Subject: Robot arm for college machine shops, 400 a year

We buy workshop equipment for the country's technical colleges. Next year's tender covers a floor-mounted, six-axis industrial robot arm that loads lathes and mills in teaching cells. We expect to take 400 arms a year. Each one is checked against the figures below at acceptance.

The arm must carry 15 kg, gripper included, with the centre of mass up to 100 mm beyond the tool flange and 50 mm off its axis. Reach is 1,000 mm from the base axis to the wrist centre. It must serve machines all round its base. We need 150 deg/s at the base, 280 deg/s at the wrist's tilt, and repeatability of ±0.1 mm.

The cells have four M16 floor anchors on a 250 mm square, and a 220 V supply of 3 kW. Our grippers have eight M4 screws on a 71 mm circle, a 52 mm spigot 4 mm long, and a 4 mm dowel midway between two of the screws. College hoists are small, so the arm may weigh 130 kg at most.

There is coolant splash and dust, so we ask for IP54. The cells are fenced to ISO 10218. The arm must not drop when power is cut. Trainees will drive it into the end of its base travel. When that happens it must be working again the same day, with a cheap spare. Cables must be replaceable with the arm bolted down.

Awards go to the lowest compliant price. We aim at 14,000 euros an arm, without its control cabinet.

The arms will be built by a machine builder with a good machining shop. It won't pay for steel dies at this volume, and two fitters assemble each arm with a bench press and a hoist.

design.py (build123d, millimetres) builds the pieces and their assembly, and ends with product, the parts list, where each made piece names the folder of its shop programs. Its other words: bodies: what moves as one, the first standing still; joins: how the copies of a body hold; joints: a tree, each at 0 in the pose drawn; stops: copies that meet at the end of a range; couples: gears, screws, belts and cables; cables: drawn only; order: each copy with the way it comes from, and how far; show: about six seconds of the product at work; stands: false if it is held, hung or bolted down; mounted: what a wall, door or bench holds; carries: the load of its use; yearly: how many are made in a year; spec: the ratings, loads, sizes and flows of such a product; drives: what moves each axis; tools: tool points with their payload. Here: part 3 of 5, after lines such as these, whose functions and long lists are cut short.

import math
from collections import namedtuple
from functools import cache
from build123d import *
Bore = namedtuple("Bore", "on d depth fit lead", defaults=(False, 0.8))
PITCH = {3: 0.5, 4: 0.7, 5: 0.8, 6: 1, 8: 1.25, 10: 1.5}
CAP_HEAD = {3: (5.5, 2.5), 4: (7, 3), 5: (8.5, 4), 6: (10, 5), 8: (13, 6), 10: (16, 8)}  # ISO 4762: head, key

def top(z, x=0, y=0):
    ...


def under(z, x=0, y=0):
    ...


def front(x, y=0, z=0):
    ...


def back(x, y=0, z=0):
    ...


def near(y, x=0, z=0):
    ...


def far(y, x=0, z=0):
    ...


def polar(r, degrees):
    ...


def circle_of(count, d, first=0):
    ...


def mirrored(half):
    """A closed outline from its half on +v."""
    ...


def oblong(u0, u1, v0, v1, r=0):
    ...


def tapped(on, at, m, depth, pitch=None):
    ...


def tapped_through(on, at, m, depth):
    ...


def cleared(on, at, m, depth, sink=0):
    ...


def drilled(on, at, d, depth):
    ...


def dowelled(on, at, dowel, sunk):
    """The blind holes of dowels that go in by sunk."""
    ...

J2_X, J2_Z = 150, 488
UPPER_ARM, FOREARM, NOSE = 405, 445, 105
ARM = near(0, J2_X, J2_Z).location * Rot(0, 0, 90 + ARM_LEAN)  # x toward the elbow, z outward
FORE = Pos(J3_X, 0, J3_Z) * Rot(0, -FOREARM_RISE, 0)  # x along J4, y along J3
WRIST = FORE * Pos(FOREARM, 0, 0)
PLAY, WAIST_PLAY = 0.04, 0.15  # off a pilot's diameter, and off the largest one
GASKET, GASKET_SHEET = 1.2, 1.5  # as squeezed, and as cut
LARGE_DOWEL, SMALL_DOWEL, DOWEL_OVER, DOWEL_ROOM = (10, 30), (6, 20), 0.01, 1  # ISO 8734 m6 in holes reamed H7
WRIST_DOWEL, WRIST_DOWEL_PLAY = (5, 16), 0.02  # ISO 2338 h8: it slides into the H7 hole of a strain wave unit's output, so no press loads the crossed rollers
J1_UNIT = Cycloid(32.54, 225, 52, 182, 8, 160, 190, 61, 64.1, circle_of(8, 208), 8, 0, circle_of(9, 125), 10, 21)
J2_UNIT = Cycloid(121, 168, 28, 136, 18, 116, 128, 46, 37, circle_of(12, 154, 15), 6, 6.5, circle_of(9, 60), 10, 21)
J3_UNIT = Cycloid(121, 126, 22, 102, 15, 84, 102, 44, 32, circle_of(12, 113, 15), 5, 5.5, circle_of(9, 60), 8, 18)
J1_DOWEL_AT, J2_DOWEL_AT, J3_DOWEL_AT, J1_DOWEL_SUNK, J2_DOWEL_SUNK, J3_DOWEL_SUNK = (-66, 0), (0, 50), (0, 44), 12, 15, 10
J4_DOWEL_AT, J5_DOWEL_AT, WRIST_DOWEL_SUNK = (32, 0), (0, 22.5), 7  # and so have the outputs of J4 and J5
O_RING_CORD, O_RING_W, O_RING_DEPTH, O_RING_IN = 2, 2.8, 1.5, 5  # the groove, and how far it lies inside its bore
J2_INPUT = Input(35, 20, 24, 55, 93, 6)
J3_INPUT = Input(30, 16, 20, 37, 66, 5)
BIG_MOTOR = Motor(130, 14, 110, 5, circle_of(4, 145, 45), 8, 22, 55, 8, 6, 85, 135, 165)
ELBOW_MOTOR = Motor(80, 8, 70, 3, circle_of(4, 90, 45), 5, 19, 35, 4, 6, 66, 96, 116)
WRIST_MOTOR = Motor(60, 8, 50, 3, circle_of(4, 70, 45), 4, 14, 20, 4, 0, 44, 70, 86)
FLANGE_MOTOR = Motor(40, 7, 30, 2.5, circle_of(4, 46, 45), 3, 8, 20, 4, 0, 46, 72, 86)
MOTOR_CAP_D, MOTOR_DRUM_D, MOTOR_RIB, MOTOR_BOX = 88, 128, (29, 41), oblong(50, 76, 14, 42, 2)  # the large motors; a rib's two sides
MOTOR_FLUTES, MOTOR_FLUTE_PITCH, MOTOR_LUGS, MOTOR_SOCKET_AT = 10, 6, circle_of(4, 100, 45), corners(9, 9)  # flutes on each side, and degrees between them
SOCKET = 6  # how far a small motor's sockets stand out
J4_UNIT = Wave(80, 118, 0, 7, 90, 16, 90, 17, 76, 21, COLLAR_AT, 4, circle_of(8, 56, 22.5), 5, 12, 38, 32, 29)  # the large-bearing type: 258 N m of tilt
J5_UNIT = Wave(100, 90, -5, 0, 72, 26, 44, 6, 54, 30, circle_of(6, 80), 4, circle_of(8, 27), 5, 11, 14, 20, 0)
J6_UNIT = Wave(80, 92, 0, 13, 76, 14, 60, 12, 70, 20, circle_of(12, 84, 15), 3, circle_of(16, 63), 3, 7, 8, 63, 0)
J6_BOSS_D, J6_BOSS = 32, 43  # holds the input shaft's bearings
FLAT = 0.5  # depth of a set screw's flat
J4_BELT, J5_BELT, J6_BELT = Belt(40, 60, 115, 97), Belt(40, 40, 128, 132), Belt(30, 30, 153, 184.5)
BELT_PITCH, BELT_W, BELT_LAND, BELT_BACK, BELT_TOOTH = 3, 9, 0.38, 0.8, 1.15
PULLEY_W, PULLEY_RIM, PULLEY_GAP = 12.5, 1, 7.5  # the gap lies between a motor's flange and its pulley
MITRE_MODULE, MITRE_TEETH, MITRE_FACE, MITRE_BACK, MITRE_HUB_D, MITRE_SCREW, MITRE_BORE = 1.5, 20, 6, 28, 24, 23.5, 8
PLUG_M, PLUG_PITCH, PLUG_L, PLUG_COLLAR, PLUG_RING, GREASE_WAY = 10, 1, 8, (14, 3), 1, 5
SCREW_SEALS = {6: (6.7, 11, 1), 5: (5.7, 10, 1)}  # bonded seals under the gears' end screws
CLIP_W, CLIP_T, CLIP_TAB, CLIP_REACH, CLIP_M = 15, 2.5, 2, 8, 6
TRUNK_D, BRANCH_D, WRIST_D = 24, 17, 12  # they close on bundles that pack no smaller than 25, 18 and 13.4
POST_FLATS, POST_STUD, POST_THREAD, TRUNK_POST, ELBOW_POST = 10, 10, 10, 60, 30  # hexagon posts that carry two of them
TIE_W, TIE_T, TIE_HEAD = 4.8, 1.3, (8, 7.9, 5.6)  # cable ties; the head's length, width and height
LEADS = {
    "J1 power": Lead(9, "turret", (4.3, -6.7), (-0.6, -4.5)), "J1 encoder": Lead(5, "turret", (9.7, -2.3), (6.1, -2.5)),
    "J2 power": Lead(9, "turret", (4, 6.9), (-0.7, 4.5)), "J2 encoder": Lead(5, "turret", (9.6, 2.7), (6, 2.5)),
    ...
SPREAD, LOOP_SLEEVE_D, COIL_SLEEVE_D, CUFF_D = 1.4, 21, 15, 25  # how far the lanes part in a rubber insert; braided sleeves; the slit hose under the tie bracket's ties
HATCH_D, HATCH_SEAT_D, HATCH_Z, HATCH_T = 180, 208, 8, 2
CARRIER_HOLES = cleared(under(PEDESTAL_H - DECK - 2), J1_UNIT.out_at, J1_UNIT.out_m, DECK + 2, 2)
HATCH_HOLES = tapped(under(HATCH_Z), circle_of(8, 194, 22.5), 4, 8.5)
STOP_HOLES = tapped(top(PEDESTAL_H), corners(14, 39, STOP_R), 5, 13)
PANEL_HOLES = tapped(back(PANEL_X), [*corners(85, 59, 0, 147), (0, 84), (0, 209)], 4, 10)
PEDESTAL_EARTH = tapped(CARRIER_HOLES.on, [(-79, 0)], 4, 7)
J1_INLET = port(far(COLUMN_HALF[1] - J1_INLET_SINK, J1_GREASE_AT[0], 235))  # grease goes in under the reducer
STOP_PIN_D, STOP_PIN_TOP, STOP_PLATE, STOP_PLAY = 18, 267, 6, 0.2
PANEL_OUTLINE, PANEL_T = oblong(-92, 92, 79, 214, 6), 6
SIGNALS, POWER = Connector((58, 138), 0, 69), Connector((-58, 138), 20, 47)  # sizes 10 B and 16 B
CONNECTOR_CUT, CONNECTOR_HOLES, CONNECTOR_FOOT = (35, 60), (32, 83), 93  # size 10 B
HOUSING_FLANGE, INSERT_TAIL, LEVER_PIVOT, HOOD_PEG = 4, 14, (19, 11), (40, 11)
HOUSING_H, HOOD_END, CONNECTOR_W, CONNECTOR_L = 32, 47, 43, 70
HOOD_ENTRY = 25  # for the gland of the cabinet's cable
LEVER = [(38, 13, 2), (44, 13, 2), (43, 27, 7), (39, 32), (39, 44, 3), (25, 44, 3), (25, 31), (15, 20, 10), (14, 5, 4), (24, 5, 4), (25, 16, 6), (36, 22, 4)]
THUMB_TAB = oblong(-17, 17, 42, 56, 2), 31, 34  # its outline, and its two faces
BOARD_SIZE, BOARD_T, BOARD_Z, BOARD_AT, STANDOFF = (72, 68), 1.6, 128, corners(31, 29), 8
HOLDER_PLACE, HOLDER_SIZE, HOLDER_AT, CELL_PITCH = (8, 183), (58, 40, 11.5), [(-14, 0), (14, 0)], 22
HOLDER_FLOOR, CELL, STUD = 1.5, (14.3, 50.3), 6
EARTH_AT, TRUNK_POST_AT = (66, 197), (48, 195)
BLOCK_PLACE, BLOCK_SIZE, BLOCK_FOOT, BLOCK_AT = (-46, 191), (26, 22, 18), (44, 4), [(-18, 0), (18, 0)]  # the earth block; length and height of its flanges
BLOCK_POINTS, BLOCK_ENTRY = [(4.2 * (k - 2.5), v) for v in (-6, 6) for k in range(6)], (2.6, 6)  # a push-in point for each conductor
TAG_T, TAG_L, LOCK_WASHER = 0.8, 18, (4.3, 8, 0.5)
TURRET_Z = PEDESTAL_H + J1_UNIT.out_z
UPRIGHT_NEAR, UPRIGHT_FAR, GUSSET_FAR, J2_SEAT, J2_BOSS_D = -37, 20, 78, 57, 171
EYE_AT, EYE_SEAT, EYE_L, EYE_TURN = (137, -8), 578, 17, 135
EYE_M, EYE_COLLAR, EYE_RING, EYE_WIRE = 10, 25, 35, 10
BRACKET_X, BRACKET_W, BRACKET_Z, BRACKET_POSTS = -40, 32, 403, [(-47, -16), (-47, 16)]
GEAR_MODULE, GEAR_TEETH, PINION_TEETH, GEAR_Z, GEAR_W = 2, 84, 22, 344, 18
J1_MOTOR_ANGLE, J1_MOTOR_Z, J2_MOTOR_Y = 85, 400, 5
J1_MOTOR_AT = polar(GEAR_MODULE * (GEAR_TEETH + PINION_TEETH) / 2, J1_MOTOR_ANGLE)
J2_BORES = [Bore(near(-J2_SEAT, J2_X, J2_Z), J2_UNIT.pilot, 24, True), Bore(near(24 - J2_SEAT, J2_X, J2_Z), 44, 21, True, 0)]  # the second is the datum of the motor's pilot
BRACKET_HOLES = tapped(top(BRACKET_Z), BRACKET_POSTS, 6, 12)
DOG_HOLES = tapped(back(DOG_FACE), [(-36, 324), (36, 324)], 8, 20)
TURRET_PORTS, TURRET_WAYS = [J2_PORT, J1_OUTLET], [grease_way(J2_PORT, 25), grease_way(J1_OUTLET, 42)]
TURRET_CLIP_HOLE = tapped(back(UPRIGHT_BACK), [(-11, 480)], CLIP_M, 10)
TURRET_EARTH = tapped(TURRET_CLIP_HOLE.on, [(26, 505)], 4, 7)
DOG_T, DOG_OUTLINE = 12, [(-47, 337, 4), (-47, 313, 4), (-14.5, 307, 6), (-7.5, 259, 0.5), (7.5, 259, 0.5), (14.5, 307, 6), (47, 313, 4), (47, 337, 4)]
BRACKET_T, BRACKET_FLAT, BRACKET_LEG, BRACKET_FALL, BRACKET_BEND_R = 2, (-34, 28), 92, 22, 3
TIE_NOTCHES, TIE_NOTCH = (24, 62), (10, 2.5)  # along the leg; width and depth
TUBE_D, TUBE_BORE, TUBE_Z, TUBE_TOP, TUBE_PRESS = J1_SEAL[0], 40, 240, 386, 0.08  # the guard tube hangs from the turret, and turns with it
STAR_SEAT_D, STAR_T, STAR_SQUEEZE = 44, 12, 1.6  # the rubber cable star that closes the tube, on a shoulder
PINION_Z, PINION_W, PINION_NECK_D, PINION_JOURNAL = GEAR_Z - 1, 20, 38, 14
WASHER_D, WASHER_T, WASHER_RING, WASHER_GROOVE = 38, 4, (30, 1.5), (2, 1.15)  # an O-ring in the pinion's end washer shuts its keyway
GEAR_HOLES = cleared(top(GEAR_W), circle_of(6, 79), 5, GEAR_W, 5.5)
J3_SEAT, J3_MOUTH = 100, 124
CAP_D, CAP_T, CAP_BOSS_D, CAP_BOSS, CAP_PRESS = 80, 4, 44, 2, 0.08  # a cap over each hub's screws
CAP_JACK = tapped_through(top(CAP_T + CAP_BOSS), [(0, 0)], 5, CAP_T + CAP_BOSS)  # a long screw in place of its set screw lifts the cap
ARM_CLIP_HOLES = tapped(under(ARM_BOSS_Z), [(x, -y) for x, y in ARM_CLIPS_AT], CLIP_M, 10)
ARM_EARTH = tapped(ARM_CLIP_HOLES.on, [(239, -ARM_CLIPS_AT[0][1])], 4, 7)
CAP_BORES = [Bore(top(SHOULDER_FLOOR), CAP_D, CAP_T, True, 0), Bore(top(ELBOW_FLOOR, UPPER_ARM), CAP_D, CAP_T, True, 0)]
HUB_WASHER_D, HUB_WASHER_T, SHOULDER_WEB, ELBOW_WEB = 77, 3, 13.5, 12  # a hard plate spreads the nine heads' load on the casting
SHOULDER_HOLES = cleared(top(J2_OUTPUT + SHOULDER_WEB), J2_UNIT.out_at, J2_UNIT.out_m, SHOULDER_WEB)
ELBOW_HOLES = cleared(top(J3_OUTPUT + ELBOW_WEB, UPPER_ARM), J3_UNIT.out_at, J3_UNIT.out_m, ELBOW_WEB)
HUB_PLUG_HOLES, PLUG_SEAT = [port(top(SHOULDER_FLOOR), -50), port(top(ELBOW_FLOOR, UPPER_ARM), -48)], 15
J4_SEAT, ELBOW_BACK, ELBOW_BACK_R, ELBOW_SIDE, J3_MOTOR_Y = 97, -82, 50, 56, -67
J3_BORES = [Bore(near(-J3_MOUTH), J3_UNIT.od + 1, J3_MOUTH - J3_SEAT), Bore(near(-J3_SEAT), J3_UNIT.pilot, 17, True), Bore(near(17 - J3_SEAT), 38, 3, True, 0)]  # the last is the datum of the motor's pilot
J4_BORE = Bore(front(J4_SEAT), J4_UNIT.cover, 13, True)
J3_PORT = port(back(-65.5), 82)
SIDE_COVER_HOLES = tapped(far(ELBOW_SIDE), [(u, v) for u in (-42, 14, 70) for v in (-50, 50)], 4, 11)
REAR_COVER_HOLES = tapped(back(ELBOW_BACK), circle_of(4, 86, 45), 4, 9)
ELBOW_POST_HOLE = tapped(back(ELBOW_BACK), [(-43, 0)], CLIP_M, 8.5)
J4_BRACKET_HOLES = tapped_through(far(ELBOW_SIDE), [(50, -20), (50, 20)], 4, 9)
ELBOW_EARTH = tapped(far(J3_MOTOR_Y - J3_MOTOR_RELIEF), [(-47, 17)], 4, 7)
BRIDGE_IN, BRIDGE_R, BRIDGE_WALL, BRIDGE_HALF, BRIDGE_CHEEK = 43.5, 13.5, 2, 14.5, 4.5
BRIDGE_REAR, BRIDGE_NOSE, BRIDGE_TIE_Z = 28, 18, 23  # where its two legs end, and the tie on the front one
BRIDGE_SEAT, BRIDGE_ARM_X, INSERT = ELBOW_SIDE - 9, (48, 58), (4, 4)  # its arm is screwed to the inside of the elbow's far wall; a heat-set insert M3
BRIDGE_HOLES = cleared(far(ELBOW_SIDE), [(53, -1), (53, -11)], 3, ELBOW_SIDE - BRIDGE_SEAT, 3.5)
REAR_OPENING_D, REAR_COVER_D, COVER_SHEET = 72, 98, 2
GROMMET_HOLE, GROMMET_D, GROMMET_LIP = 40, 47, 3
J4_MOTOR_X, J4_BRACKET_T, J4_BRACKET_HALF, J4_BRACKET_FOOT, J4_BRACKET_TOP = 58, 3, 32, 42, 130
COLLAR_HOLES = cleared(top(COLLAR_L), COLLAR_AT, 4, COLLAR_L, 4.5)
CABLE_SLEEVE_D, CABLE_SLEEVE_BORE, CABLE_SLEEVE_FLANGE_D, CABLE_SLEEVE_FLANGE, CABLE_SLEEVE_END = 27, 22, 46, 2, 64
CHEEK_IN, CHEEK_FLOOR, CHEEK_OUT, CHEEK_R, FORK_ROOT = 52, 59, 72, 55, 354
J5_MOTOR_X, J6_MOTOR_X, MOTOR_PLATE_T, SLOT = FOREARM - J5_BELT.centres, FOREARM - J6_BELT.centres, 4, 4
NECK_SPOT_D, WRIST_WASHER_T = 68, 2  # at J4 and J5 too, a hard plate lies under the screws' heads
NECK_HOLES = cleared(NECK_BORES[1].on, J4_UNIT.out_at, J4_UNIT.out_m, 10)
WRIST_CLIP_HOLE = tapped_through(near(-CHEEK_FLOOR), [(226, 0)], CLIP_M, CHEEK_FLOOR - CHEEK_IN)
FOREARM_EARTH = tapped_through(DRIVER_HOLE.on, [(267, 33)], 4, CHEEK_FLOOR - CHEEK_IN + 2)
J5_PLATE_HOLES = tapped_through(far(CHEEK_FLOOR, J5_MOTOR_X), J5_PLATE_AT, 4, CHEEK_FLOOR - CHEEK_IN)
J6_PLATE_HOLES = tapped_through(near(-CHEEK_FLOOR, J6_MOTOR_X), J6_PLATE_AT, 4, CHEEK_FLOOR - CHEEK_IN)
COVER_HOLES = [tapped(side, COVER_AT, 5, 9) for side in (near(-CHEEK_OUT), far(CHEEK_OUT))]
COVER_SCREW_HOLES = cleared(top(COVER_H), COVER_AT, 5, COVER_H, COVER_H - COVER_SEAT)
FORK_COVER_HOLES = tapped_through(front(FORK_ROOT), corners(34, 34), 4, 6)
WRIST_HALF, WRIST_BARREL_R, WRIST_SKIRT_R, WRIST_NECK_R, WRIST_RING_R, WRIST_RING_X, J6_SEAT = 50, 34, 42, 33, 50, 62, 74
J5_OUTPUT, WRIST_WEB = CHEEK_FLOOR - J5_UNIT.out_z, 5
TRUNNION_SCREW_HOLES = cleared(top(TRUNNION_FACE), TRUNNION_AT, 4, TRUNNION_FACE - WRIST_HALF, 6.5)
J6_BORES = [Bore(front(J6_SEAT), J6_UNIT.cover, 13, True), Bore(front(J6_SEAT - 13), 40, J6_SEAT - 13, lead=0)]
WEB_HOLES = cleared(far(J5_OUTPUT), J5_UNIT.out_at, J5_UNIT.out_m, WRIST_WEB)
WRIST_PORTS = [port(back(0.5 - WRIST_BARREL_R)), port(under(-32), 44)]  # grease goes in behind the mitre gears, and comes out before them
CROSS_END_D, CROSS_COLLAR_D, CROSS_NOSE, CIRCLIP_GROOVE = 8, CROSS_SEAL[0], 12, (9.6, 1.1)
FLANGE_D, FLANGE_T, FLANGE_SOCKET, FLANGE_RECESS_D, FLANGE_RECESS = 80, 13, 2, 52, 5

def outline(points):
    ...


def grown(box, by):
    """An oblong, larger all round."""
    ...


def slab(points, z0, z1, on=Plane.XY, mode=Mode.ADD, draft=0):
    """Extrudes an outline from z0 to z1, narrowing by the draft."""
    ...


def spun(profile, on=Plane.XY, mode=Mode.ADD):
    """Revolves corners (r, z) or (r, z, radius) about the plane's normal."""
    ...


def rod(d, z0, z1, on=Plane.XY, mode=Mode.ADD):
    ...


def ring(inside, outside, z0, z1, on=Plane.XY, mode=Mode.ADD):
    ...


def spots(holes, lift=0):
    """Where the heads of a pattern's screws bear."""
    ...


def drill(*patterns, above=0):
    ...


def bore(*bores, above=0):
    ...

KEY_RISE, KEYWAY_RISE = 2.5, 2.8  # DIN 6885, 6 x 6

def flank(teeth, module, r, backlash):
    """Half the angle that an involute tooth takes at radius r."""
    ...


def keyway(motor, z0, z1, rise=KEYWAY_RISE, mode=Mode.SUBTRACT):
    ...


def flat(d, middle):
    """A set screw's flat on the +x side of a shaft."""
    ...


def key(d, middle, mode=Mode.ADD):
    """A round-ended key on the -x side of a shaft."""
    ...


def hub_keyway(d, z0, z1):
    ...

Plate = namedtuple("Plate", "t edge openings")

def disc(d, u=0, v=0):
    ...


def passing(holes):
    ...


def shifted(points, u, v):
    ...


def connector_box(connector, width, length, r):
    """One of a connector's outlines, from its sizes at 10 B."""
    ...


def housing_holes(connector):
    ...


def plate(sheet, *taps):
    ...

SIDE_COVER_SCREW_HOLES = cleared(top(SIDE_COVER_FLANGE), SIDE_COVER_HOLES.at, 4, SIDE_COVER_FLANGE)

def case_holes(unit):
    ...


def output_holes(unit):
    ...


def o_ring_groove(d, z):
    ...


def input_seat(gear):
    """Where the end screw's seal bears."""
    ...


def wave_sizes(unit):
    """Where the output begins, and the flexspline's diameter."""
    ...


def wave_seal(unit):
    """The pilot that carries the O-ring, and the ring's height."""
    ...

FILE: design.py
def wave_housing(unit):
    (start, cup), shaft = wave_sizes(unit), unit.shaft / 2 + (0.05 if unit is not J6_UNIT else 2.05)
    out, boss = unit.out_d / 2 + 0.05, [(shaft, -J6_BOSS), (J6_BOSS_D / 2, -J6_BOSS, -1), (J6_BOSS_D / 2, -unit.cover_z)] if unit is J6_UNIT else [(shaft, -unit.cover_z)]
    with BuildPart() as part:
        spun([*boss, ((unit.cover - PLAY) / 2, -unit.cover_z, -0.5), ((unit.cover - PLAY) / 2, unit.low), ((unit.od - PLAY) / 2, unit.low, -0.5), ((unit.od - PLAY) / 2, unit.high, -0.5),
              ((unit.body - PLAY) / 2, unit.high), ((unit.body - PLAY) / 2, unit.body_z, -0.5), (out, unit.body_z), (out, start + 3), (out + 1.5, start + 3), (out + 1.5, start),
              (cup / 2 + 0.5, start), (cup / 2 + 0.5, -2), (shaft, -2)])
        o_ring_groove(*wave_seal(unit))
        drill(case_holes(unit))
    return part.part


def wave_output(unit, *dowels):
    """The flexspline, on the inner race of the crossed roller bearing."""
    (start, cup), out = wave_sizes(unit), (unit.out_d - PLAY) / 2
    with BuildPart() as part:
        spun([(unit.bore / 2, start + 0.05), (cup / 2 - 0.8, start + 0.05), (cup / 2 - 0.8, -1.5), (cup / 2, -1.5), (cup / 2, start + 0.05), (out + 1.5, start + 0.05), (out + 1.5, start + 2.95),
              (out, start + 2.95), (out, unit.out_z, -0.5), (unit.bore / 2, unit.out_z)])
        if unit.bore:
            bore(Bore(top(unit.out_z), CABLE_SLEEVE_FLANGE_D + 0.2, CABLE_SLEEVE_FLANGE, lead=0))
        drill(output_holes(unit), *[dowelled(top(unit.out_z), [at], WRIST_DOWEL, WRIST_DOWEL[1] - WRIST_DOWEL_SUNK - DOWEL_ROOM) for at in dowels])
    return part.part


def wave_generator(unit, screw, keyed=None):
    """The wave generator on its shaft; screw, keyed: how far from the shaft's end the flat lies, and the key if that lies elsewhere."""
    (start, cup), r = wave_sizes(unit), unit.shaft / 2 - 0.01
    shoulder = [(r, MITRE_BACK - J6_SEAT), (r + 2, MITRE_BACK - J6_SEAT), (r + 2, -1.95)] if unit is J6_UNIT else [(r, -1.95)]
    with BuildPart() as part:
        spun([(unit.bore / 2, -unit.tail), (r, -unit.tail, -0.5), *shoulder, (cup / 2 - 0.9, -1.95), (cup / 2 - 0.9, 5), (unit.bore / 2, 5)])
        flat(unit.shaft, screw - unit.tail)
        key(unit.shaft, (keyed or screw) - unit.tail)
    return part.part


# ================================================================ bought servo motors
def motor_flange(motor):
    return oblong(-motor.size / 2, motor.size / 2, -motor.size / 2, motor.size / 2, motor.size / 11)


def motor_section(motor):
    """The square body, with a channel down each corner for the screws."""
    half = motor.size / 2
    notch = motor.at[0][0] - CAP_HEAD[motor.m][0] / 2 - 1
    if motor is BIG_MOTOR:
        return outline(disc(MOTOR_DRUM_D))
    quarter = [(half, notch, 0.5), (notch, notch, CAP_HEAD[motor.m][0] / 2), (notch, half, 0.5)]
    return outline([(u * c - v * s, u * s + v * c, r) for c, s in ((1, 0), (0, 1), (-1, 0), (0, -1)) for u, v, r in quarter])


def rotor_sizes(motor):
    """Diameters of the front journal, the magnets and the rear journal."""
    return motor.shaft + 3, motor.size * 0.48, motor.shaft - 2


def flange_holes(motor):
    if motor.key:
        return cleared(under(-motor.flange), motor.at, motor.m, motor.flange)
    return tapped_through(top(0), motor.at, motor.m, motor.flange)


def shaft_hole(motor):
    return tapped(top(motor.reach), [(0, 0)], J2_INPUT.m if motor is BIG_MOTOR else J3_INPUT.m, 19)


def motor_stator(motor):
    half, (journal, magnets, tail) = motor.size / 2, rotor_sizes(motor)
    with BuildPart() as part:
        slab(motor_flange(motor), 0, -motor.flange)
        spun([(0, 0), ((motor.pilot - PLAY) / 2, 0), ((motor.pilot - PLAY) / 2, motor.spigot, -0.5), (0, motor.spigot)])
        slab(motor_section(motor), -motor.flange, -motor.stator)
        if motor is BIG_MOTOR:
            for turn in (0, 90, 180, 270):
                slab(oblong(*MOTOR_RIB, -half, half, 1.5), -motor.flange, -motor.stator, Plane.XY.rotated((0, 0, turn)))
            slab(MOTOR_BOX, -22, -59)
            rod(16, 0, 8, Plane(POWER_OUTLET, z_dir=(0, 1, 0)).offset(-8))
        rod(journal + 0.1, -motor.flange, motor.spigot, mode=Mode.SUBTRACT)
        rod(magnets + 1, -motor.flange, 6 - motor.stator, mode=Mode.SUBTRACT)
        rod(tail + 0.1, -motor.flange, -motor.stator, mode=Mode.SUBTRACT)
        drill(flange_holes(motor))
    return part.part


def motor_rotor(motor):
    """Shaft, magnets, brake disc and code disc."""
    journal, magnets, tail = [d / 2 for d in rotor_sizes(motor)]
    r, brake, code = motor.shaft / 2 - 0.01, -(motor.stator + motor.brake) / 2, -motor.brake - 5
    with BuildPart() as part:
        spun([(0, code - 1), (magnets * 0.7, code - 1), (magnets * 0.7, code), (tail, code), (tail, brake - 2), (magnets, brake - 2), (magnets, brake + 2), (tail, brake + 2), (tail, 6.05 - motor.stator),
              (magnets, 6.05 - motor.stator), (magnets, -motor.flange - 0.05), (journal, -motor.flange - 0.05), (journal, motor.collar), (r, motor.collar), (r, motor.reach, -0.5), (0, motor.reach)])
        if motor.key:
            keyway(motor, motor.collar + 3, motor.reach - 3, KEY_RISE, Mode.ADD)
            drill(shaft_hole(motor))
        else:
            flat(motor.shaft, PULLEY_GAP + PULLEY_W / 2)
            key(motor.shaft, PULLEY_GAP + PULLEY_W / 2)
    return part.part


def motor_brake(motor):
    (_, magnets, tail), middle = rotor_sizes(motor), -(motor.stator + motor.brake) / 2
    with BuildPart() as part:
        slab(motor_section(motor), -motor.stator, -motor.brake)
        if motor is BIG_MOTOR:
            r = MOTOR_DRUM_D / 2
            flute = slab(mirrored([(r + 1, 2), (r - 2, 0.8)]), -motor.stator, -motor.brake, mode=Mode.PRIVATE)
            add([Rot(0, 0, side + (k - (MOTOR_FLUTES - 1) / 2) * MOTOR_FLUTE_PITCH) * flute for side in (0, 90, 180, 270) for k in range(MOTOR_FLUTES)], mode=Mode.SUBTRACT)
        if motor is ELBOW_MOTOR:
            socket(sockets(motor)[0])
        rod(tail + 1, -motor.stator, -motor.brake, mode=Mode.SUBTRACT)
        rod(magnets + 2, middle - 2.2, middle + 2.2, mode=Mode.SUBTRACT)
    return part.part


POWER_OUTLET = (MOTOR_BOX[0][0] - 9, MOTOR_BOX[0][1] + 8, -40)
ENCODER_OUTLET = (MOTOR_CAP_D / 2 + 17, 0, 15 - BIG_MOTOR.encoder)


def sockets(motor):
    """The mouths of a small motor's power and encoder sockets."""
    if motor is ELBOW_MOTOR:
        return [back(-motor.size / 2 - SOCKET, 0, -start - SOCKET - 1) for start in (motor.stator, motor.brake)]  # toward the elbow's rear opening
    return [under(-motor.encoder - SOCKET, 0, v * motor.size) for v in (-0.22, 0.22)]


def socket(mouth):
    slab(oblong(-SOCKET, SOCKET, -SOCKET, SOCKET), -2 * SOCKET, 0, mouth)


def screw_head(m, on):
    head, flats = CAP_HEAD[m]
    rod(head, 0, m, on)
    slab(circle_of(6, flats / math.cos(math.pi / 6)), m, m / 2, on, Mode.SUBTRACT)


def motor_encoder(motor):
    with BuildPart() as part:
        if motor is BIG_MOTOR:
            spun([(0, -motor.encoder), (MOTOR_CAP_D / 2, -motor.encoder, 1.5), (MOTOR_CAP_D / 2, -motor.brake), (0, -motor.brake)])
            slab(mirrored([(ENCODER_OUTLET[0] - 9, 15, 2), (44, 18), (20, 30)]), -motor.brake, -motor.encoder)
            face = front(*ENCODER_OUTLET)
            slab(oblong(-12, 12, -12, 12, 3), -9, -7, face)
            ring(11, 16, -7, 0, face)
            for u, v in MOTOR_SOCKET_AT:
                screw_head(3, face.offset(-7).shift_origin(face.from_local_coords((u, v, -7))))
            for u, v in MOTOR_LUGS:
                rod(14, 0, 8, under(-motor.brake, u, v))
                screw_head(5, under(-motor.brake - 8, u, v))
        else:
            slab(motor_section(motor), -motor.brake, -motor.encoder)
            for mouth in sockets(motor)[motor is ELBOW_MOTOR:]:
                socket(mouth)
        rod(rotor_sizes(motor)[1] * 0.7 + 4, -motor.brake, -motor.brake - 9, mode=Mode.SUBTRACT)
    return part.part


# ================================================================ belts, pulleys and mitre gears
def pitch_radius(teeth):
    return teeth * BELT_PITCH / (2 * math.pi)


def belt_slant(belt):
    return math.asin((pitch_radius(belt.driver) - pitch_radius(belt.driven)) / belt.centres)


def belt_point(belt, s, h):
    """The point s along the loop, clockwise from the top of the motor's pulley, and h outside the pitch line."""
    a = belt_slant(belt)
    run, turn = belt.centres * math.cos(a), math.pi / 2 - a
    for x, r, next_x, next_r, wrap in ((0, pitch_radius(belt.driver), belt.centres, pitch_radius(belt.driven), math.pi - 2 * a),
                                       (belt.centres, pitch_radius(belt.driven), 0, pitch_radius(belt.driver), 2 * math.pi)):
        if s < run:
            return x + (r + h) * math.cos(turn) + s * math.sin(turn), (r + h) * math.sin(turn) - s * math.cos(turn)
        s -= run
        if s < next_r * wrap:
            return next_x + (next_r + h) * math.cos(turn - s / next_r), (next_r + h) * math.sin(turn - s / next_r)
        s, turn = s - next_r * wrap, turn - wrap


def pulley_turns(belt):
    """How far each pulley is turned so that its grooves meet the belt's teeth."""
    a = belt_slant(belt)
    driver = 90 - math.degrees(a) + 180 / belt.driver
    driven = 90 - math.degrees(a + (BELT_PITCH / 2 - belt.centres * math.cos(a)) / pitch_radius(belt.driven))
    return driver % (360 / belt.driver), driven % (360 / belt.driven)


def timing_belt(belt):
    tooth = [(-0.9, 0), (-0.4, BELT_TOOTH), (0.4, BELT_TOOTH), (0.9, 0)]
    inside = [belt_point(belt, (k + 0.5) * BELT_PITCH + u, -BELT_LAND - depth) for k in range(belt.teeth) for u, depth in tooth]
    a, (r1, r2) = belt_slant(belt), [pitch_radius(teeth) + BELT_BACK for teeth in (belt.driver, belt.driven)]
    (x1, y1), (x2, y2) = (r1 * math.sin(a), r1 * math.cos(a)), (belt.centres + r2 * math.sin(a), r2 * math.cos(a))
    outside = Wire([Edge.make_line((x1, y1), (x2, y2)), Edge.make_three_point_arc((x2, y2), (belt.centres + r2, 0), (x2, -y2)),
                    Edge.make_line((x2, -y2), (x1, -y1)), Edge.make_three_point_arc((x1, -y1), (-r1, 0), (x1, y1))])
    with BuildPart() as part:
        extrude(Face(outside, [Wire.make_polygon(inside)]), BELT_W / 2, both=True)
    return part.part


def pulley_hole(teeth, shaft):
    tip = pitch_radius(teeth) - BELT_LAND
    return tapped_through(front(tip, 0, PULLEY_W / 2), [(0, 0)], 4, tip - shaft / 2 + 1)


def pulley(teeth, shaft, flanged=True):
    """The motor's pulley guides the belt; the driven one is plain, so that a slack belt slides off it."""
    rim = PULLEY_RIM * flanged
    tip, groove = pitch_radius(teeth) - BELT_LAND - 0.02, [(-1, 0), (-0.6, BELT_TOOTH + 0.15), (0.6, BELT_TOOTH + 0.15), (1, 0)]
    with BuildPart() as part:
        slab([polar(tip - depth, (k + u / BELT_PITCH) * 360 / teeth) for k in range(teeth) for u, depth in groove], rim, PULLEY_W - rim)
        for z in (0, PULLEY_W - rim) * flanged:
            rod(2 * round(tip + 2), z, z + rim)
        bore(Bore(under(0), shaft, PULLEY_W, lead=0.4))
        hub_keyway(shaft, 0, PULLEY_W)
        drill(pulley_hole(teeth, shaft))
    return part.part


MITRE_HOLE = tapped_through(front(MITRE_HUB_D / 2, 0, MITRE_SCREW), [(0, 0)], 4, (MITRE_HUB_D - MITRE_BORE) / 2 + 1)


def make_mitre_gear():
    """The cone's apex is the origin."""
    pitch, lean = MITRE_MODULE * MITRE_TEETH / 2, math.sqrt(0.5)
    toe, spur = 1 - MITRE_FACE * lean / pitch, MITRE_TEETH / lean
    cone = lambda h: (pitch + h * lean, pitch - h * lean)
    side = [(h, (pitch / lean + h) * math.radians(flank(spur, MITRE_MODULE, pitch / lean + h, 0.15))) for h in [MITRE_MODULE * step for step in (-1.5, -0.5, 0, 0.5, 1)]]
    heel = [Vector(cone(h)[0], w, cone(h)[1]) for h, w in mirrored(side)]
    tooth = Solid.make_loft([Wire.make_polygon([p * size for p in heel]) for size in (toe, 1)], ruled=True)
    r, z = cone(-1.25 * MITRE_MODULE)
    with BuildPart() as part:
        spun([(MITRE_BORE / 2, z * toe - 0.2), (r * toe - 0.2, z * toe - 0.2), (r + 0.2, z + 0.25), (MITRE_HUB_D / 2, z + 2), (MITRE_HUB_D / 2, MITRE_BACK, -0.5), (MITRE_BORE / 2, MITRE_BACK, -0.3)])
        add([Rot(0, 0, k * 360 / MITRE_TEETH) * tooth for k in range(MITRE_TEETH)])
        hub_keyway(MITRE_BORE, 0, MITRE_BACK)
        drill(MITRE_HOLE)
    return part.part


# ================================================================ standard parts
@cache
def screw(standard, m, length):
    head, socket_size = CAP_HEAD[m]
    shank = [(0, -length), (m / 2, -length, -0.6 * PITCH[m]), (m / 2, 0)]
    crown, high, flats = {"ISO4762": ([(head / 2, 0), (head / 2, m, -m / 10), (0, m)], m, socket_size),
                          "ISO7380": ([(0.95 * m, 0), (0.95 * m, 0.1 * m), (0.7 * m, 0.42 * m), (0.39 * m, 0.55 * m), (0, 0.55 * m)], 0.55 * m, (m + 1) / 2),
                          "ISO4026": ([(0, 0)], 0, m / 2)}[standard]
    with BuildPart() as part:
        spun(shank + crown)
        slab(circle_of(6, flats / math.cos(math.pi / 6)), high, high - 0.45 * m, mode=Mode.SUBTRACT)
    return part.part


def bearing_ring(size, outer):
    """The row of balls goes with the inner ring, and runs in the outer one's groove."""
    inside, outside, width = size
    wall = (outside - inside) / 6 - 0.1
    r = inside / 2 + wall + 0.05 * outer
    track = [(r, 0), (r, width / 2 - wall), (r + wall, width / 2), (r, width / 2 + wall), (r, width)]
    with BuildPart() as part:
        back_of = (outside if outer else inside) / 2
        spun([*track, (back_of, width, -0.3), (back_of, 0, -0.3)])
    return part.part


def lip_seal(size):
    """Type A; the air side lies on z = 0."""
    r, h, w = size[0] / 2, (size[1] - size[0]) / 2, size[2]
    case = [(0.93, 0), (1, 0.1), (1, 0.9), (0.93, 1), (0.76, 1), (0.72, 0.95), (0.72, 0.28)]
    lip = [(0.3, 0.28), (0.25, 0.42), (0.36, 0.6), (0.36, 0.88), (0.3, 0.95), (0.23, 0.95), (0, 0.72), (0.2, 0.28), (0.22, 0)]
    with BuildPart() as part:
        spun([(r + a * h, b * w) for a, b in case] + [(r + a * w, b * w) for a, b in lip])
    return part.part


def cord_ring(inside, cord):
    with BuildPart() as part:
        Torus((inside + cord) / 2, cord / 2)
    return part.part


def o_ring(seat):
    return cord_ring(seat - 2 * O_RING_DEPTH, O_RING_CORD)


def dowel_pin(d, length, over=DOWEL_OVER):
    r = (d + over) / 2
    with BuildPart() as part:
        spun([(0, 0), (r, 0, -d / 16), (r, length, -d / 16), (0, length)])
    return part.part

def make_cross_key():
    with BuildPart() as part:
        key(CROSS_END_D, 0)
    return part.part


def washer(inside, outside, t):
    with BuildPart() as part:
        ring(inside, outside, 0, t)
    return part.part


def make_insert():
    with BuildPart() as part:
        ring(BRIDGE_HOLES.m, INSERT[0], -INSERT[1], 0)
    return part.part


def make_plug():
    collar, high = PLUG_COLLAR
    with BuildPart() as part:
        spun([(0, -PLUG_L), (PLUG_M / 2, -PLUG_L, -0.7), (PLUG_M / 2, 0), (collar / 2, 0), (collar / 2, high, -0.5), (0, high)])
        slab(circle_of(6, 5.8), high, high - 5, mode=Mode.SUBTRACT)
    return part.part


def make_taper_plug():
    with BuildPart() as part:
        spun([(0, -PLUG_L), (PLUG_M / 2, -PLUG_L, -0.7), (PLUG_M / 2, 0, -0.4), (0, 0)])
        slab(circle_of(6, 5.8), 0, -4, mode=Mode.SUBTRACT)
    return part.part


def clip_loop(d):
    """The middle of a clip's loop; the screw stands at the origin."""
    return far(0, d / 2 + CLIP_T + CLIP_REACH, d / 2 + CLIP_T)


def cable_clip(d):
    r, half = d / 2 + CLIP_T, CLIP_W / 2
    with BuildPart() as part:
        slab([(-half, 0), (CLIP_REACH + 2 * r, 0, r), (CLIP_REACH + 2 * r, 2 * r, r), (CLIP_REACH, 2 * r, r), (CLIP_REACH, CLIP_TAB, 1.5), (-half, CLIP_TAB)], -half, half, Plane.XZ)
        rod(d, -half, half, clip_loop(d), Mode.SUBTRACT)
        drill(cleared(top(CLIP_TAB), [(0, 0)], CLIP_M, CLIP_TAB))
    return part.part


def cable_tie(half, back, high, r):
    """Closed round a strap that lies under y = 0, and a bundle on top of it; the head is at +x, beside the bundle."""
    loop = lambda by: [(half + by, -back - by, by), (half + by, high + by, r + by), (-half - by, high + by, r + by), (-half - by, -back - by, by)]
    length, width, height = TIE_HEAD
    with BuildPart() as part:
        slab(loop(TIE_T), -TIE_W / 2, TIE_W / 2)
        slab(loop(0), -TIE_W / 2, TIE_W / 2, mode=Mode.SUBTRACT)
        slab(oblong(half + TIE_T / 2, half + height, 1, 1 + length, 1), -width / 2, width / 2)
    return part.part


def make_eye_bolt():
    with BuildPart() as part:
        spun([(0, -EYE_L), (EYE_M / 2, -EYE_L, -0.9), (EYE_M / 2, 0), (EYE_COLLAR / 2, 0), (EYE_COLLAR / 2, 3.6), (2.8, 8), (0, 8)])
        with Locations(Location((0, 0, (EYE_RING + EYE_WIRE) / 2 + 0.5), (90, 0, 0))):
            Torus(EYE_RING / 2, EYE_WIRE / 2)
    return part.part


def make_circlip():
    with BuildPart() as part:
        rod(12.5, 0, 1, top(0, 0, 0.4))
        slab(oblong(-4.2, 4.2, -7.4, -3, 1), 0, 1)
        rod(CIRCLIP_GROOVE[0], 0, 1, mode=Mode.SUBTRACT)
        slab(oblong(-1.2, 1.2, -9, 0), 0, 1, mode=Mode.SUBTRACT)
        drill(drilled(top(1), [(-2.7, -6), (2.7, -6)], 1.5, 1))
    return part.part


def make_grommet():
    low = -COVER_SHEET - GROMMET_LIP
    with BuildPart() as part:
        spun([(0, low), (GROMMET_D / 2, low, 1), (GROMMET_D / 2, -COVER_SHEET), (GROMMET_HOLE / 2, -COVER_SHEET), (GROMMET_HOLE / 2, 0),
              (GROMMET_D / 2, 0), (GROMMET_D / 2, GROMMET_LIP, 1), (0, GROMMET_LIP)])
        for lead in LEADS.values():
            if lead.link in ("elbow", "forearm"):
                rod(lead.d, low, GROMMET_LIP, top(0, *spread(lead.branch)), Mode.SUBTRACT)
    return part.part


def spread(lane):
    return tuple(SPREAD * c for c in lane)


def make_cable_star():
    r = (STAR_SEAT_D + STAR_SQUEEZE) / 2
    with BuildPart() as part:
        spun([(0, 0), (r, 0, -1), (r, STAR_T, -1), (0, STAR_T)])
        for lead in LEADS.values():
            rod(lead.d, 0, STAR_T, top(0, *spread(lead.trunk)), Mode.SUBTRACT)
    return part.part


def hexagon_post(m, flats, length, male, female):
    with BuildPart() as part:
        slab(circle_of(6, flats / math.cos(math.pi / 6), 30), 0, length)
        rod(m, -male, 0)
        rod(m, length - female, length, mode=Mode.SUBTRACT)
    return part.part


def clip_post(length):
    return hexagon_post(CLIP_M, POST_FLATS, length, POST_STUD, POST_THREAD)


def make_ring_terminal():
    with BuildPart() as part:
        rod(8.5, 0, TAG_T)
        slab(oblong(0, 8, -1.7, 1.7), 0, TAG_T)
        ring(2.4, 4, 7, TAG_L, front(0, 0, 2))
        rod(4.3, 0, TAG_T, mode=Mode.SUBTRACT)
    return part.part


BLOCK_HOLES = cleared(top(BLOCK_FOOT[1]), BLOCK_AT, 3, BLOCK_FOOT[1])


def make_earth_block():
    (length, width, high), (foot, flange) = BLOCK_SIZE, BLOCK_FOOT
    with BuildPart() as part:
        slab(oblong(-foot / 2, foot / 2, -width / 4, width / 4, 3), 0, flange)
        slab(oblong(-length / 2, length / 2, -width / 2, width / 2, 0.5), 0, high)
        drill(BLOCK_HOLES, drilled(top(high), BLOCK_POINTS, *BLOCK_ENTRY))
    return part.part


def make_cell():
    d, length = CELL
    with BuildPart() as part:
        spun([(0, 0), (d / 2, 0, -0.4), (d / 2, length - 1.2, -0.4), (2.5, length - 1.2), (2.5, length), (0, length)])
    return part.part


HOLDER_HOLES = cleared(top(HOLDER_FLOOR), HOLDER_AT, 3, HOLDER_FLOOR)


def make_cell_holder():
    (length, width, high), (d, cell) = HOLDER_SIZE, CELL
    with BuildPart() as part:
        slab(oblong(-length / 2, length / 2, -width / 2, width / 2, 1), 0, high)
        slab(oblong(-cell / 2, cell / 2, -3, 3), HOLDER_FLOOR, high, mode=Mode.SUBTRACT)
        for v in (-CELL_PITCH / 2, CELL_PITCH / 2):
            rod(d, -cell / 2, cell / 2, front(0, v, HOLDER_FLOOR + d / 2), Mode.SUBTRACT)
        drill(HOLDER_HOLES)
    return part.part


def insert(connector):
    return grown(connector_box(connector, *CONNECTOR_CUT, 3), -1)


def connector_gasket(connector):
    return plate(Plate(GASKET_SHEET, connector_box(connector, CONNECTOR_W, CONNECTOR_FOOT, 3), [grown(insert(connector), 1), *passing(housing_holes(connector))]))


def connector_housing(connector):
    """The bulkhead housing with its insert."""
    with BuildPart() as part:
        slab(connector_box(connector, CONNECTOR_W, CONNECTOR_FOOT, 3), 0, HOUSING_FLANGE)
        slab(connector_box(connector, CONNECTOR_W, CONNECTOR_L, 5), HOUSING_FLANGE, HOUSING_H)
        slab(insert(connector), -INSERT_TAIL, HOUSING_H + 8)
        drill(housing_holes(connector))
    return part.part


def connector_hood(connector):
    half, more, end, shoulder = CONNECTOR_W / 2, connector.longer / 2, HOUSING_H + connector.hood, HOUSING_H + connector.hood // 2 - 1
    side = [(HOUSING_H, CONNECTOR_L / 2), (HOUSING_H + 13, CONNECTOR_L / 2), (shoulder, CONNECTOR_L / 2 - 2), (end, HOOD_END / 2, 2)]
    with BuildPart() as part:
        slab([(v, z, *r) for z, v, *r in mirrored(shifted(side, 0, more))], -half, half, front(0))
        for face in (-half, half):
            slab([(v, z, 2) for z, v in mirrored([(shoulder + 6, 23 + more), (end - 6, 17 + more)])], face - 1, face + 1, front(0), Mode.SUBTRACT)
        for v in (-HOOD_PEG[1] - more, HOOD_PEG[1] + more):
            rod(6, -half - 4, half + 4, front(0, v, HOOD_PEG[0]))
        slab(insert(connector), HOUSING_H, HOUSING_H + 8.5, mode=Mode.SUBTRACT)
        rod(HOOD_ENTRY, HOUSING_H, end, mode=Mode.SUBTRACT)
    return part.part


def make_connector_lever():
    half = CONNECTOR_W / 2
    with BuildPart() as part:
        slab([(v, z, *r) for z, v, *r in LEVER], -half - 3, half + 3, front(0))
        rod(6, -half - 4, half + 4, front(0, LEVER_PIVOT[1], LEVER_PIVOT[0]))
        slab(*THUMB_TAB)
        slab(oblong(-half, half, 0, CONNECTOR_L / 2 + 5), 0, 60, mode=Mode.SUBTRACT)
        rod(6, -half - 4, half + 4, front(0, HOOD_PEG[1], HOOD_PEG[0]), Mode.SUBTRACT)
    return part.part


# ================================================================ where things stand
HERE = Location()
J1 = under(TURRET_Z).location
J2 = J2_BORES[0].on.location
J3 = FORE * J3_BORES[1].on.location
J4 = FORE * J4_BORE.on.location
J5 = FORE * near(CHEEK_FLOOR, FOREARM).location
J6 = WRIST * J6_BORES[0].on.location
J1_MOTOR = Plane((*J1_MOTOR_AT, J1_MOTOR_Z), (0, -1, 0), (0, 0, -1)).location
J2_MOTOR = Plane((J2_X, J2_MOTOR_Y, J2_Z), (0, 0, 1), (0, -1, 0)).location
J3_MOTOR = FORE * near(J3_MOTOR_Y).location
J4_MOTOR = FORE * front(J4_MOTOR_X, J4_BELT.centres).location * Rot(0, 0, 180)
J5_MOTOR = FORE * J5_PLATE_HOLES.on.location
J6_MOTOR = FORE * J6_PLATE_HOLES.on.location
J1_ENCODER, J2_ENCODER = J1_MOTOR * Rot(0, 0, -20), J2_MOTOR * Rot(0, 0, 90)
GEAR_PLACE = Pos(0, 0, GEAR_Z)
PINION_TURN = J1_MOTOR_ANGLE + 180 + 180 / PINION_TEETH + J1_MOTOR_ANGLE * GEAR_TEETH / PINION_TEETH
PINION_PLACE = Pos(*J1_MOTOR_AT, PINION_Z) * Rot(0, 0, PINION_TURN)
J1_ROTOR = Pos(0, 0, J1_MOTOR_Z - PINION_Z) * PINION_PLACE * Rot(180, 0, 0)
J2_GEAR, J3_GEAR = J2_MOTOR * Pos(0, 0, BIG_MOTOR.collar), J3_MOTOR * Pos(0, 0, ELBOW_MOTOR.collar)
BELTS = [(J4_MOTOR, J4_BELT), (J5_MOTOR, J5_BELT), (J6_MOTOR, J6_BELT)]
J4_ROTOR, J5_ROTOR, J6_ROTOR = [motor * Rot(0, 0, pulley_turns(belt)[0]) for motor, belt in BELTS]
J4_PULLEY, J5_PULLEY, J6_PULLEY = [motor * Pos(belt.centres, 0, PULLEY_GAP) * Rot(0, 0, pulley_turns(belt)[1]) for motor, belt in BELTS]
ON_SHAFT, ON_PULLEYS = Pos(0, 0, PULLEY_GAP), Pos(0, 0, PULLEY_GAP + PULLEY_W / 2)
TRUNNION_PLACE = WRIST * near(0).location
CROSS = TRUNNION_PLACE * Rot(0, 0, pulley_turns(J6_BELT)[1])
J6_MITRE = WRIST * front(0).location * Rot(0, 0, 180 / MITRE_TEETH - pulley_turns(J6_BELT)[1])
FLANGE_PLACE = WRIST * front(NOSE - FLANGE_T).location
ELBOW_FACE, REAR_FACE, FORK_FACE = [FORE * holes.on.location for holes in (SIDE_COVER_HOLES, REAR_COVER_HOLES, FORK_COVER_HOLES)]
CHEEKS = [FORE * holes.on.location for holes in COVER_HOLES]
ON_GASKET = Pos(0, 0, GASKET)
PANEL = PANEL_HOLES.on.location * ON_GASKET
SIGNAL_PLACE, POWER_PLACE = [PANEL * Pos(*kind.at, PANEL_T + GASKET) for kind in (SIGNALS, POWER)]
BOARD_FOOT, HOLDER, BLOCK, PANEL_EARTH, TRUNK_POST_FOOT = [PANEL * Pos(u, v) * Rot(0, 180, 0) for u, v in ((0, BOARD_Z), HOLDER_PLACE, BLOCK_PLACE, EARTH_AT, TRUNK_POST_AT)]
BOARD = BOARD_FOOT * Pos(0, 0, STANDOFF)
EARTHS = {"Panel": PANEL_EARTH * Rot(0, 0, -90), "Pedestal": spots(PEDESTAL_EARTH)[0] * Rot(0, 0, -90), "Arm": ARM * spots(ARM_EARTH)[0] * Rot(0, 0, 90),
          "Turret": spots(TURRET_EARTH)[0] * Rot(0, 0, 90), "Elbow": FORE * spots(ELBOW_EARTH)[0] * Rot(0, 0, -90), "Forearm": FORE * spots(FOREARM_EARTH)[0] * Rot(0, 0, 180)}
TAGS = {name: place * Pos(0, 0, LOCK_WASHER[2]) for name, place in EARTHS.items()}
EARTHED = dict(zip(EARTHS, ("pedestal", "pedestal", "upper arm", "turret", "elbow", "forearm")))
ELBOW_POST_FOOT = FORE * spots(ELBOW_POST_HOLE, GASKET + COVER_SHEET)[0]
TRUNK_CLIP = TRUNK_POST_FOOT * Pos(0, 0, TRUNK_POST) * Rot(0, 0, -90)
BRANCH_CLIPS = [*[ARM * spot for spot in spots(ARM_CLIP_HOLES)], ELBOW_POST_FOOT * Pos(0, 0, ELBOW_POST) * Rot(0, 0, -90), spots(TURRET_CLIP_HOLE)[0]]
STRAP = under(BRACKET_Z + BRACKET_T, BRACKET_X, BRACKET_FLAT[0]).location * Rot(0, 0, 90)
STRAP_LEG = STRAP * Pos(0, 0, BRACKET_T + BRACKET_BEND_R) * Rot(0, -BRACKET_FALL, 0) * Pos(0, 0, -BRACKET_T - BRACKET_BEND_R)
ON_STRAP = STRAP_LEG * Plane((0, 0, 0), (0, -1, 0), (1, 0, 0)).location  # z down the leg, y off its upper face
BRIDGE_TIE = FORE * Plane((BRIDGE_IN + BRIDGE_WALL, 0, BRIDGE_TIE_Z), (0, -1, 0), (0, 0, 1)).location
WRIST_CLIP = FORE * far(-CHEEK_IN, *WRIST_CLIP_HOLE.at[0]).location * Rot(0, 0, 180)
HUB_CAPS = [ARM * seat.on.location * Pos(0, 0, -CAP_T) for seat in CAP_BORES]
PLUGS = [ARM * spots(hole)[0] for hole in HUB_PLUG_HOLES]
TAPER_PLUGS = [frame * spots(hole)[0] for frame, holes in ((HERE, [J1_INLET, *TURRET_PORTS]), (FORE, [J3_PORT]), (WRIST, WRIST_PORTS)) for hole in holes]
O_RINGS = {"J1 O-ring": (J1_UNIT.pilot, [J1 * Pos(0, 0, 1 - O_RING_IN)]), "J2 case O-ring": (J2_UNIT.pilot, [J2 * Pos(0, 0, 1 - O_RING_IN)]),
           "J2 hub O-ring": (J2_UNIT.out_d, [J2 * Pos(0, 0, J2_UNIT.out_z - O_RING_IN)]),
           "J3 O-ring": (J3_UNIT.pilot, [J3 * Pos(0, 0, z) for z in (1 - O_RING_IN, J3_UNIT.out_z - O_RING_IN)])}
for name, frame, unit in (("J4", J4, J4_UNIT), ("J5", J5, J5_UNIT), ("J6", J6, J6_UNIT)):
    O_RINGS[f"{name} O-ring"] = (wave_seal(unit)[0], [frame * Pos(0, 0, wave_seal(unit)[1])])
J2_CARRIER, J3_CARRIER = ARM * Pos(0, 0, J2_SEAT), ARM * Pos(UPPER_ARM, 0, J3_SEAT)
LARGE_DOWELS = [J1 * Pos(*J1_DOWEL_AT, J1_UNIT.out_z + J1_DOWEL_SUNK - LARGE_DOWEL[1]), J2_CARRIER * Pos(*J2_DOWEL_AT, J2_UNIT.out_z + J2_DOWEL_SUNK - LARGE_DOWEL[1])]
WRIST_DOWELS = [frame * Pos(*at, unit.out_z + WRIST_DOWEL_SUNK - WRIST_DOWEL[1]) for frame, unit, at in ((J4, J4_UNIT, J4_DOWEL_AT), (J5, J5_UNIT, J5_DOWEL_AT))]
# Seen from the side on which their heads lie.
NECK_SEATS = NECK_HOLES._replace(on=front(J4_SEAT + J4_UNIT.out_z + NECK_HOLES.depth))
WEB_SEATS = WEB_HOLES._replace(on=near(J5_OUTPUT - WRIST_WEB))
UNDER_PINION = PINION_PLACE * Rot(180, 0, 0)
END_SEATS = [UNDER_PINION * Pos(0, 0, WASHER_T), J2_GEAR * Pos(0, 0, input_seat(J2_INPUT)), J3_GEAR * Pos(0, 0, input_seat(J3_INPUT))]
ON_SEAL = Pos(0, 0, SCREW_SEALS[J2_INPUT.m][2])

# ---------------------------------------------------------------- the harness's way
# A station: the link that carries it, the bundle's cross plane, and how far the lanes part there.
Station = namedtuple("Station", "body on parted")


def via(body, frame, at, heading, parted=1):
    return Station(body, Plane(frame * Plane(at, z_dir=heading).location), parted)


def held(body, frame, z0, z1, parted=1):
    """The two faces of a clip, or of a rubber insert."""
    return [via(body, frame, (0, 0, z), (0, 0, z1 - z0), parted) for z in (z0, z1)]


def clipped(body, clip, d, sense):
    return held(body, clip * clip_loop(d).location, -sense * CLIP_W / 2, sense * CLIP_W / 2)


def laid(across, *run):
    """Turns a run's cross planes so that the bundle lies untwisted; across: the lanes' first axis where it begins."""
    stations, across, behind = [], Vector(across), run[0].on.z_dir
    for station in run:
        ahead = station.on.z_dir
        across, behind = across - (behind + ahead) * across.dot(ahead) / (1 + behind.dot(ahead)), ahead
        stations.append(station._replace(on=Plane(station.on.origin, across, ahead)))
    return stations


def led_on(before, *run):
    """A run that follows another."""
    return laid(before[-1].on.x_dir, before[-1], *run)[1:]


def coil(k):
    """A station of the coil in the forearm, which widens with the room; there are four to a turn."""
    (x0, x1), (y0, y1), turn, done = COIL_X, COIL_HALF, 180 - 90 * k, k / (4 * COIL_TURNS)
    (c, s), rise = polar(1, turn), (x1 - x0) / (2 * math.pi * COIL_TURNS)
    half = y0 + (y1 - y0) * done
    return via("forearm", FORE, (x0 + (x1 - x0) * done, half * c, COIL_R * s), (rise, half * s, -COIL_R * c))


# J1 twists 0.7 m of trunk between the panel's clip and the star: 260 degrees a metre.
TO_STAR = laid((0, 0, 1), *clipped("pedestal", TRUNK_CLIP, TRUNK_D, -1), via("pedestal", HERE, (-21, -91, 153), (1, 0.2, -0.6)), via("pedestal", HERE, (66, -36, 95), (0.1, 1, -0.5)),
               via("pedestal", HERE, (24, 46, 44), (-1, 0.2, 0)), via("pedestal", HERE, (-23, 26, 79), (0, -0.6, 1)), via("pedestal", HERE, (0, 0, 190), (0, 0, 1)),
               *held("turret", HERE, TUBE_TOP - STAR_T, TUBE_TOP, SPREAD))
ON_TURRET = led_on(TO_STAR, *clipped("turret", BRANCH_CLIPS[3], BRANCH_D, 1))
# The arm's branch is tied to the tie bracket, which leads it outward. Its loop of 0.61 m swings outside the upper arm, clear of turret and forearm, on bends of 55 and more
TIED = led_on(TO_STAR, via("turret", HERE, (-18, -15, 420), (-1, -0.7, 0.6), 1.6), *held("turret", ON_STRAP * Pos(0, CUFF_D / 2), TIE_NOTCHES[0] - TIE_NOTCH[0], BRACKET_LEG + 4))
J2_LOOP = led_on(TIED, via("upper arm", ARM, (12, 250, 252), (0.65, 0.75, 1)), via("upper arm", ARM, (172, 212, 227), (0.6, -1, -0.9)), *clipped("upper arm", BRANCH_CLIPS[0], BRANCH_D, 1))
ON_ARM = led_on(J2_LOOP, via("upper arm", ARM, (249, -29, 111), (1, 0, 0)), *clipped("upper arm", BRANCH_CLIPS[1], BRANCH_D, -1))
# A loop of 0.7 m gives J3 its travel, on bends of 3.5 sleeve diameters and more
J3_LOOP = led_on(ON_ARM, via("elbow", FORE, (-179, -53, -193), (-1, 0.9, -0.5)), via("elbow", FORE, (-248, 115, -199), (0.1, 1, 0.45)),
               via("elbow", FORE, (-183, 178, -87), (0.75, -0.35, 1)), *clipped("elbow", BRANCH_CLIPS[2], BRANCH_D, 1))
INTO_ELBOW = led_on(J3_LOOP, *held("elbow", FORE * front(ELBOW_BACK - GASKET).location, -COVER_SHEET - GROMMET_LIP, GROMMET_LIP, SPREAD))
# The wrist's cables lie still as far as the bridge's tie. J4 twists the 0.55 m from the sleeve's mouth to the forearm's clip, most of it a heat-set coil: 310 degrees a metre.
COIL_X, COIL_HALF, COIL_R, COIL_TURNS = (165, 209), (31, 43), 30, 2
TO_WRIST = laid((0, 1, 0), via("elbow", FORE, (70, 0, 0), (1, 0, 0)), via("forearm", FORE, (111, 0, 0), (1, 0, 0)), via("forearm", FORE, (144, -3, -16), (0.7, -0.55, -0.6)),
                *[coil(k) for k in range(4 * COIL_TURNS - 1)], via("forearm", FORE, (205, -16, -COIL_R - 2), (0.15, -1, 0)), *clipped("forearm", WRIST_CLIP, WRIST_D, 1))
STAR_PLACE, GROMMET = TO_STAR[-2].on.location, INTO_ELBOW[-1].on.location * Pos(0, 0, -GROMMET_LIP)

BLACK, GREY = "#2c2c2e paint", "#d2d2d2 paint"
Screws = namedtuple("Screws", "body standard m length places finish", defaults=["blackened steel"])


def caps(body, frame, holes, length, lift=0, standard="ISO4762"):
    frames = frame if isinstance(frame, list) else [frame]
    return Screws(body, standard, holes.m, length, [place * spot for place in frames for spot in spots(holes, lift)])


def buttons(body, frame, holes, length, lift):
    return caps(body, frame, holes, length, lift, "ISO7380")


def set_screw(body, hub, hole, shaft):
    return Screws(body, "ISO4026", hole.m, 8, [hub * front(shaft / 2 - FLAT + 8, 0, hole.on.origin.Z).location])


def end_screw(body, place, m, length, standard="ISO4762"):
    return Screws(body, standard, m, length, [place])


def clip_screws(body, clips, length=10):
    return Screws(body, "ISO4762", CLIP_M, length, [place * Pos(0, 0, CLIP_TAB) for place in clips])


# Cap screws are class 12.9. All screws but the earth screws go in with a medium threadlocker, which also seals the threads that run through a wall.
SCREWS = {
    "Bottom plate screw": buttons("pedestal", HERE, HATCH_HOLES, 10, GASKET + HATCH_T),
    "Panel screw": caps("pedestal", HERE, PANEL_HOLES, 14, GASKET + PANEL_T),
    "Connector screw": caps("pedestal", SIGNAL_PLACE, housing_holes(SIGNALS), 10),
    "Power screw": caps("pedestal", POWER_PLACE, housing_holes(POWER), 10),
    "Board screw": caps("pedestal", BOARD, cleared(top(BOARD_T), BOARD_AT, 3, BOARD_T), 6),
    "Holder screw": buttons("pedestal", HOLDER, HOLDER_HOLES, 6, 0),
    "Earth block screw": caps("pedestal", BLOCK, BLOCK_HOLES, 8),
    **{f"{name} earth screw": end_screw(body, TAGS[name] * Pos(0, 0, TAG_T), 4, 6) for name, body in EARTHED.items()},
    "Panel clip screw": clip_screws("pedestal", [TRUNK_CLIP]),
    "Turret clip screw": clip_screws("turret", BRANCH_CLIPS[3:]),
    "Arm clip screw": clip_screws("upper arm", BRANCH_CLIPS[:2]),
    "Elbow clip screw": clip_screws("elbow", BRANCH_CLIPS[2:3]),
    "Wrist clip screw": clip_screws("forearm", [WRIST_CLIP], 8),
    "Cap set screw": Screws("upper arm", "ISO4026", CAP_JACK.m, 5, [place * CAP_JACK.on.location for place in HUB_CAPS], GREY),
    "Stop plate screw": caps("pedestal", HERE, STOP_HOLES, 16, STOP_PLATE),
    "J1 carrier screw": caps("pedestal", HERE, CARRIER_HOLES, 35),
    "Centre gear screw": caps("centre gear", GEAR_PLACE, GEAR_HOLES, 20),
    "J1 case screw": caps("turret", J1, case_holes(J1_UNIT), 65),
    "Dog screw": caps("turret", HERE, DOG_HOLES, 30, DOG_T),
    "Tie bracket screw": caps("turret", HERE, BRACKET_HOLES, 12, BRACKET_T),
    "Pinion screw": end_screw("J1 rotor", END_SEATS[0] * ON_SEAL, J2_INPUT.m, 20, "ISO7380"),
    "J1 motor screw": caps("turret", J1_MOTOR, flange_holes(BIG_MOTOR), 30),
    "J2 case screw": caps("turret", J2, case_holes(J2_UNIT), 35),
    "J2 gear screw": end_screw("J2 rotor", END_SEATS[1] * ON_SEAL, J2_INPUT.m, 25),
    "J2 motor screw": caps("turret", J2_MOTOR, flange_holes(BIG_MOTOR), 30),
    "Shoulder screw": caps("upper arm", ARM, SHOULDER_HOLES, 35, HUB_WASHER_T),
    "Elbow screw": caps("upper arm", ARM, ELBOW_HOLES, 30, HUB_WASHER_T),
    "J3 case screw": caps("elbow", J3, case_holes(J3_UNIT), 30),
    "J3 gear screw": end_screw("J3 rotor", END_SEATS[2] * ON_SEAL, J3_INPUT.m, 20),
    "J3 motor screw": caps("elbow", J3_MOTOR, flange_holes(ELBOW_MOTOR), 16),
    "Bridge screw": caps("elbow", FORE, BRIDGE_HOLES, 10),
    "Collar screw": caps("elbow", J4, COLLAR_HOLES, 20),
    "J4 bracket screw": caps("elbow", FORE, J4_BRACKET_HOLES, 10, J4_BRACKET_T),
    "J4 motor screw": caps("elbow", J4_MOTOR, flange_holes(WRIST_MOTOR), 10, J4_BRACKET_T),

    "Elbow cover screw": caps("elbow", ELBOW_FACE * ON_GASKET, SIDE_COVER_SCREW_HOLES, 14),
    "Rear cover screw": buttons("elbow", FORE, REAR_COVER_HOLES, 10, GASKET + COVER_SHEET),
    "Neck screw": caps("forearm", FORE, NECK_SEATS, 20, WRIST_WASHER_T),
    "Fork cover screw": buttons("forearm", FORE, FORK_COVER_HOLES, 8, GASKET + COVER_SHEET),
    "J5 case screw": caps("forearm", J5, case_holes(J5_UNIT), 12),
    "J5 motor screw": caps("forearm", J5_MOTOR, flange_holes(WRIST_MOTOR), 10, MOTOR_PLATE_T),
    "J6 motor screw": caps("forearm", J6_MOTOR, flange_holes(FLANGE_MOTOR), 10, MOTOR_PLATE_T),
    "J5 plate screw": caps("forearm", FORE, J5_PLATE_HOLES, 10, MOTOR_PLATE_T),
    "J6 plate screw": caps("forearm", FORE, J6_PLATE_HOLES, 10, MOTOR_PLATE_T),
    "Near cover screw": caps("forearm", CHEEKS[0] * ON_GASKET, COVER_SCREW_HOLES, 12),
    "Far cover screw": caps("forearm", CHEEKS[1] * ON_GASKET, COVER_SCREW_HOLES, 12),
    "Web screw": caps("wrist", WRIST, WEB_SEATS, 16, WRIST_WASHER_T),
    "Trunnion screw": caps("wrist", TRUNNION_PLACE, TRUNNION_SCREW_HOLES, 20),
    "Nose screw": caps("wrist", J6, case_holes(J6_UNIT)._replace(at=[p for p in J6_UNIT.case_at if p[0] > -40]), 20),
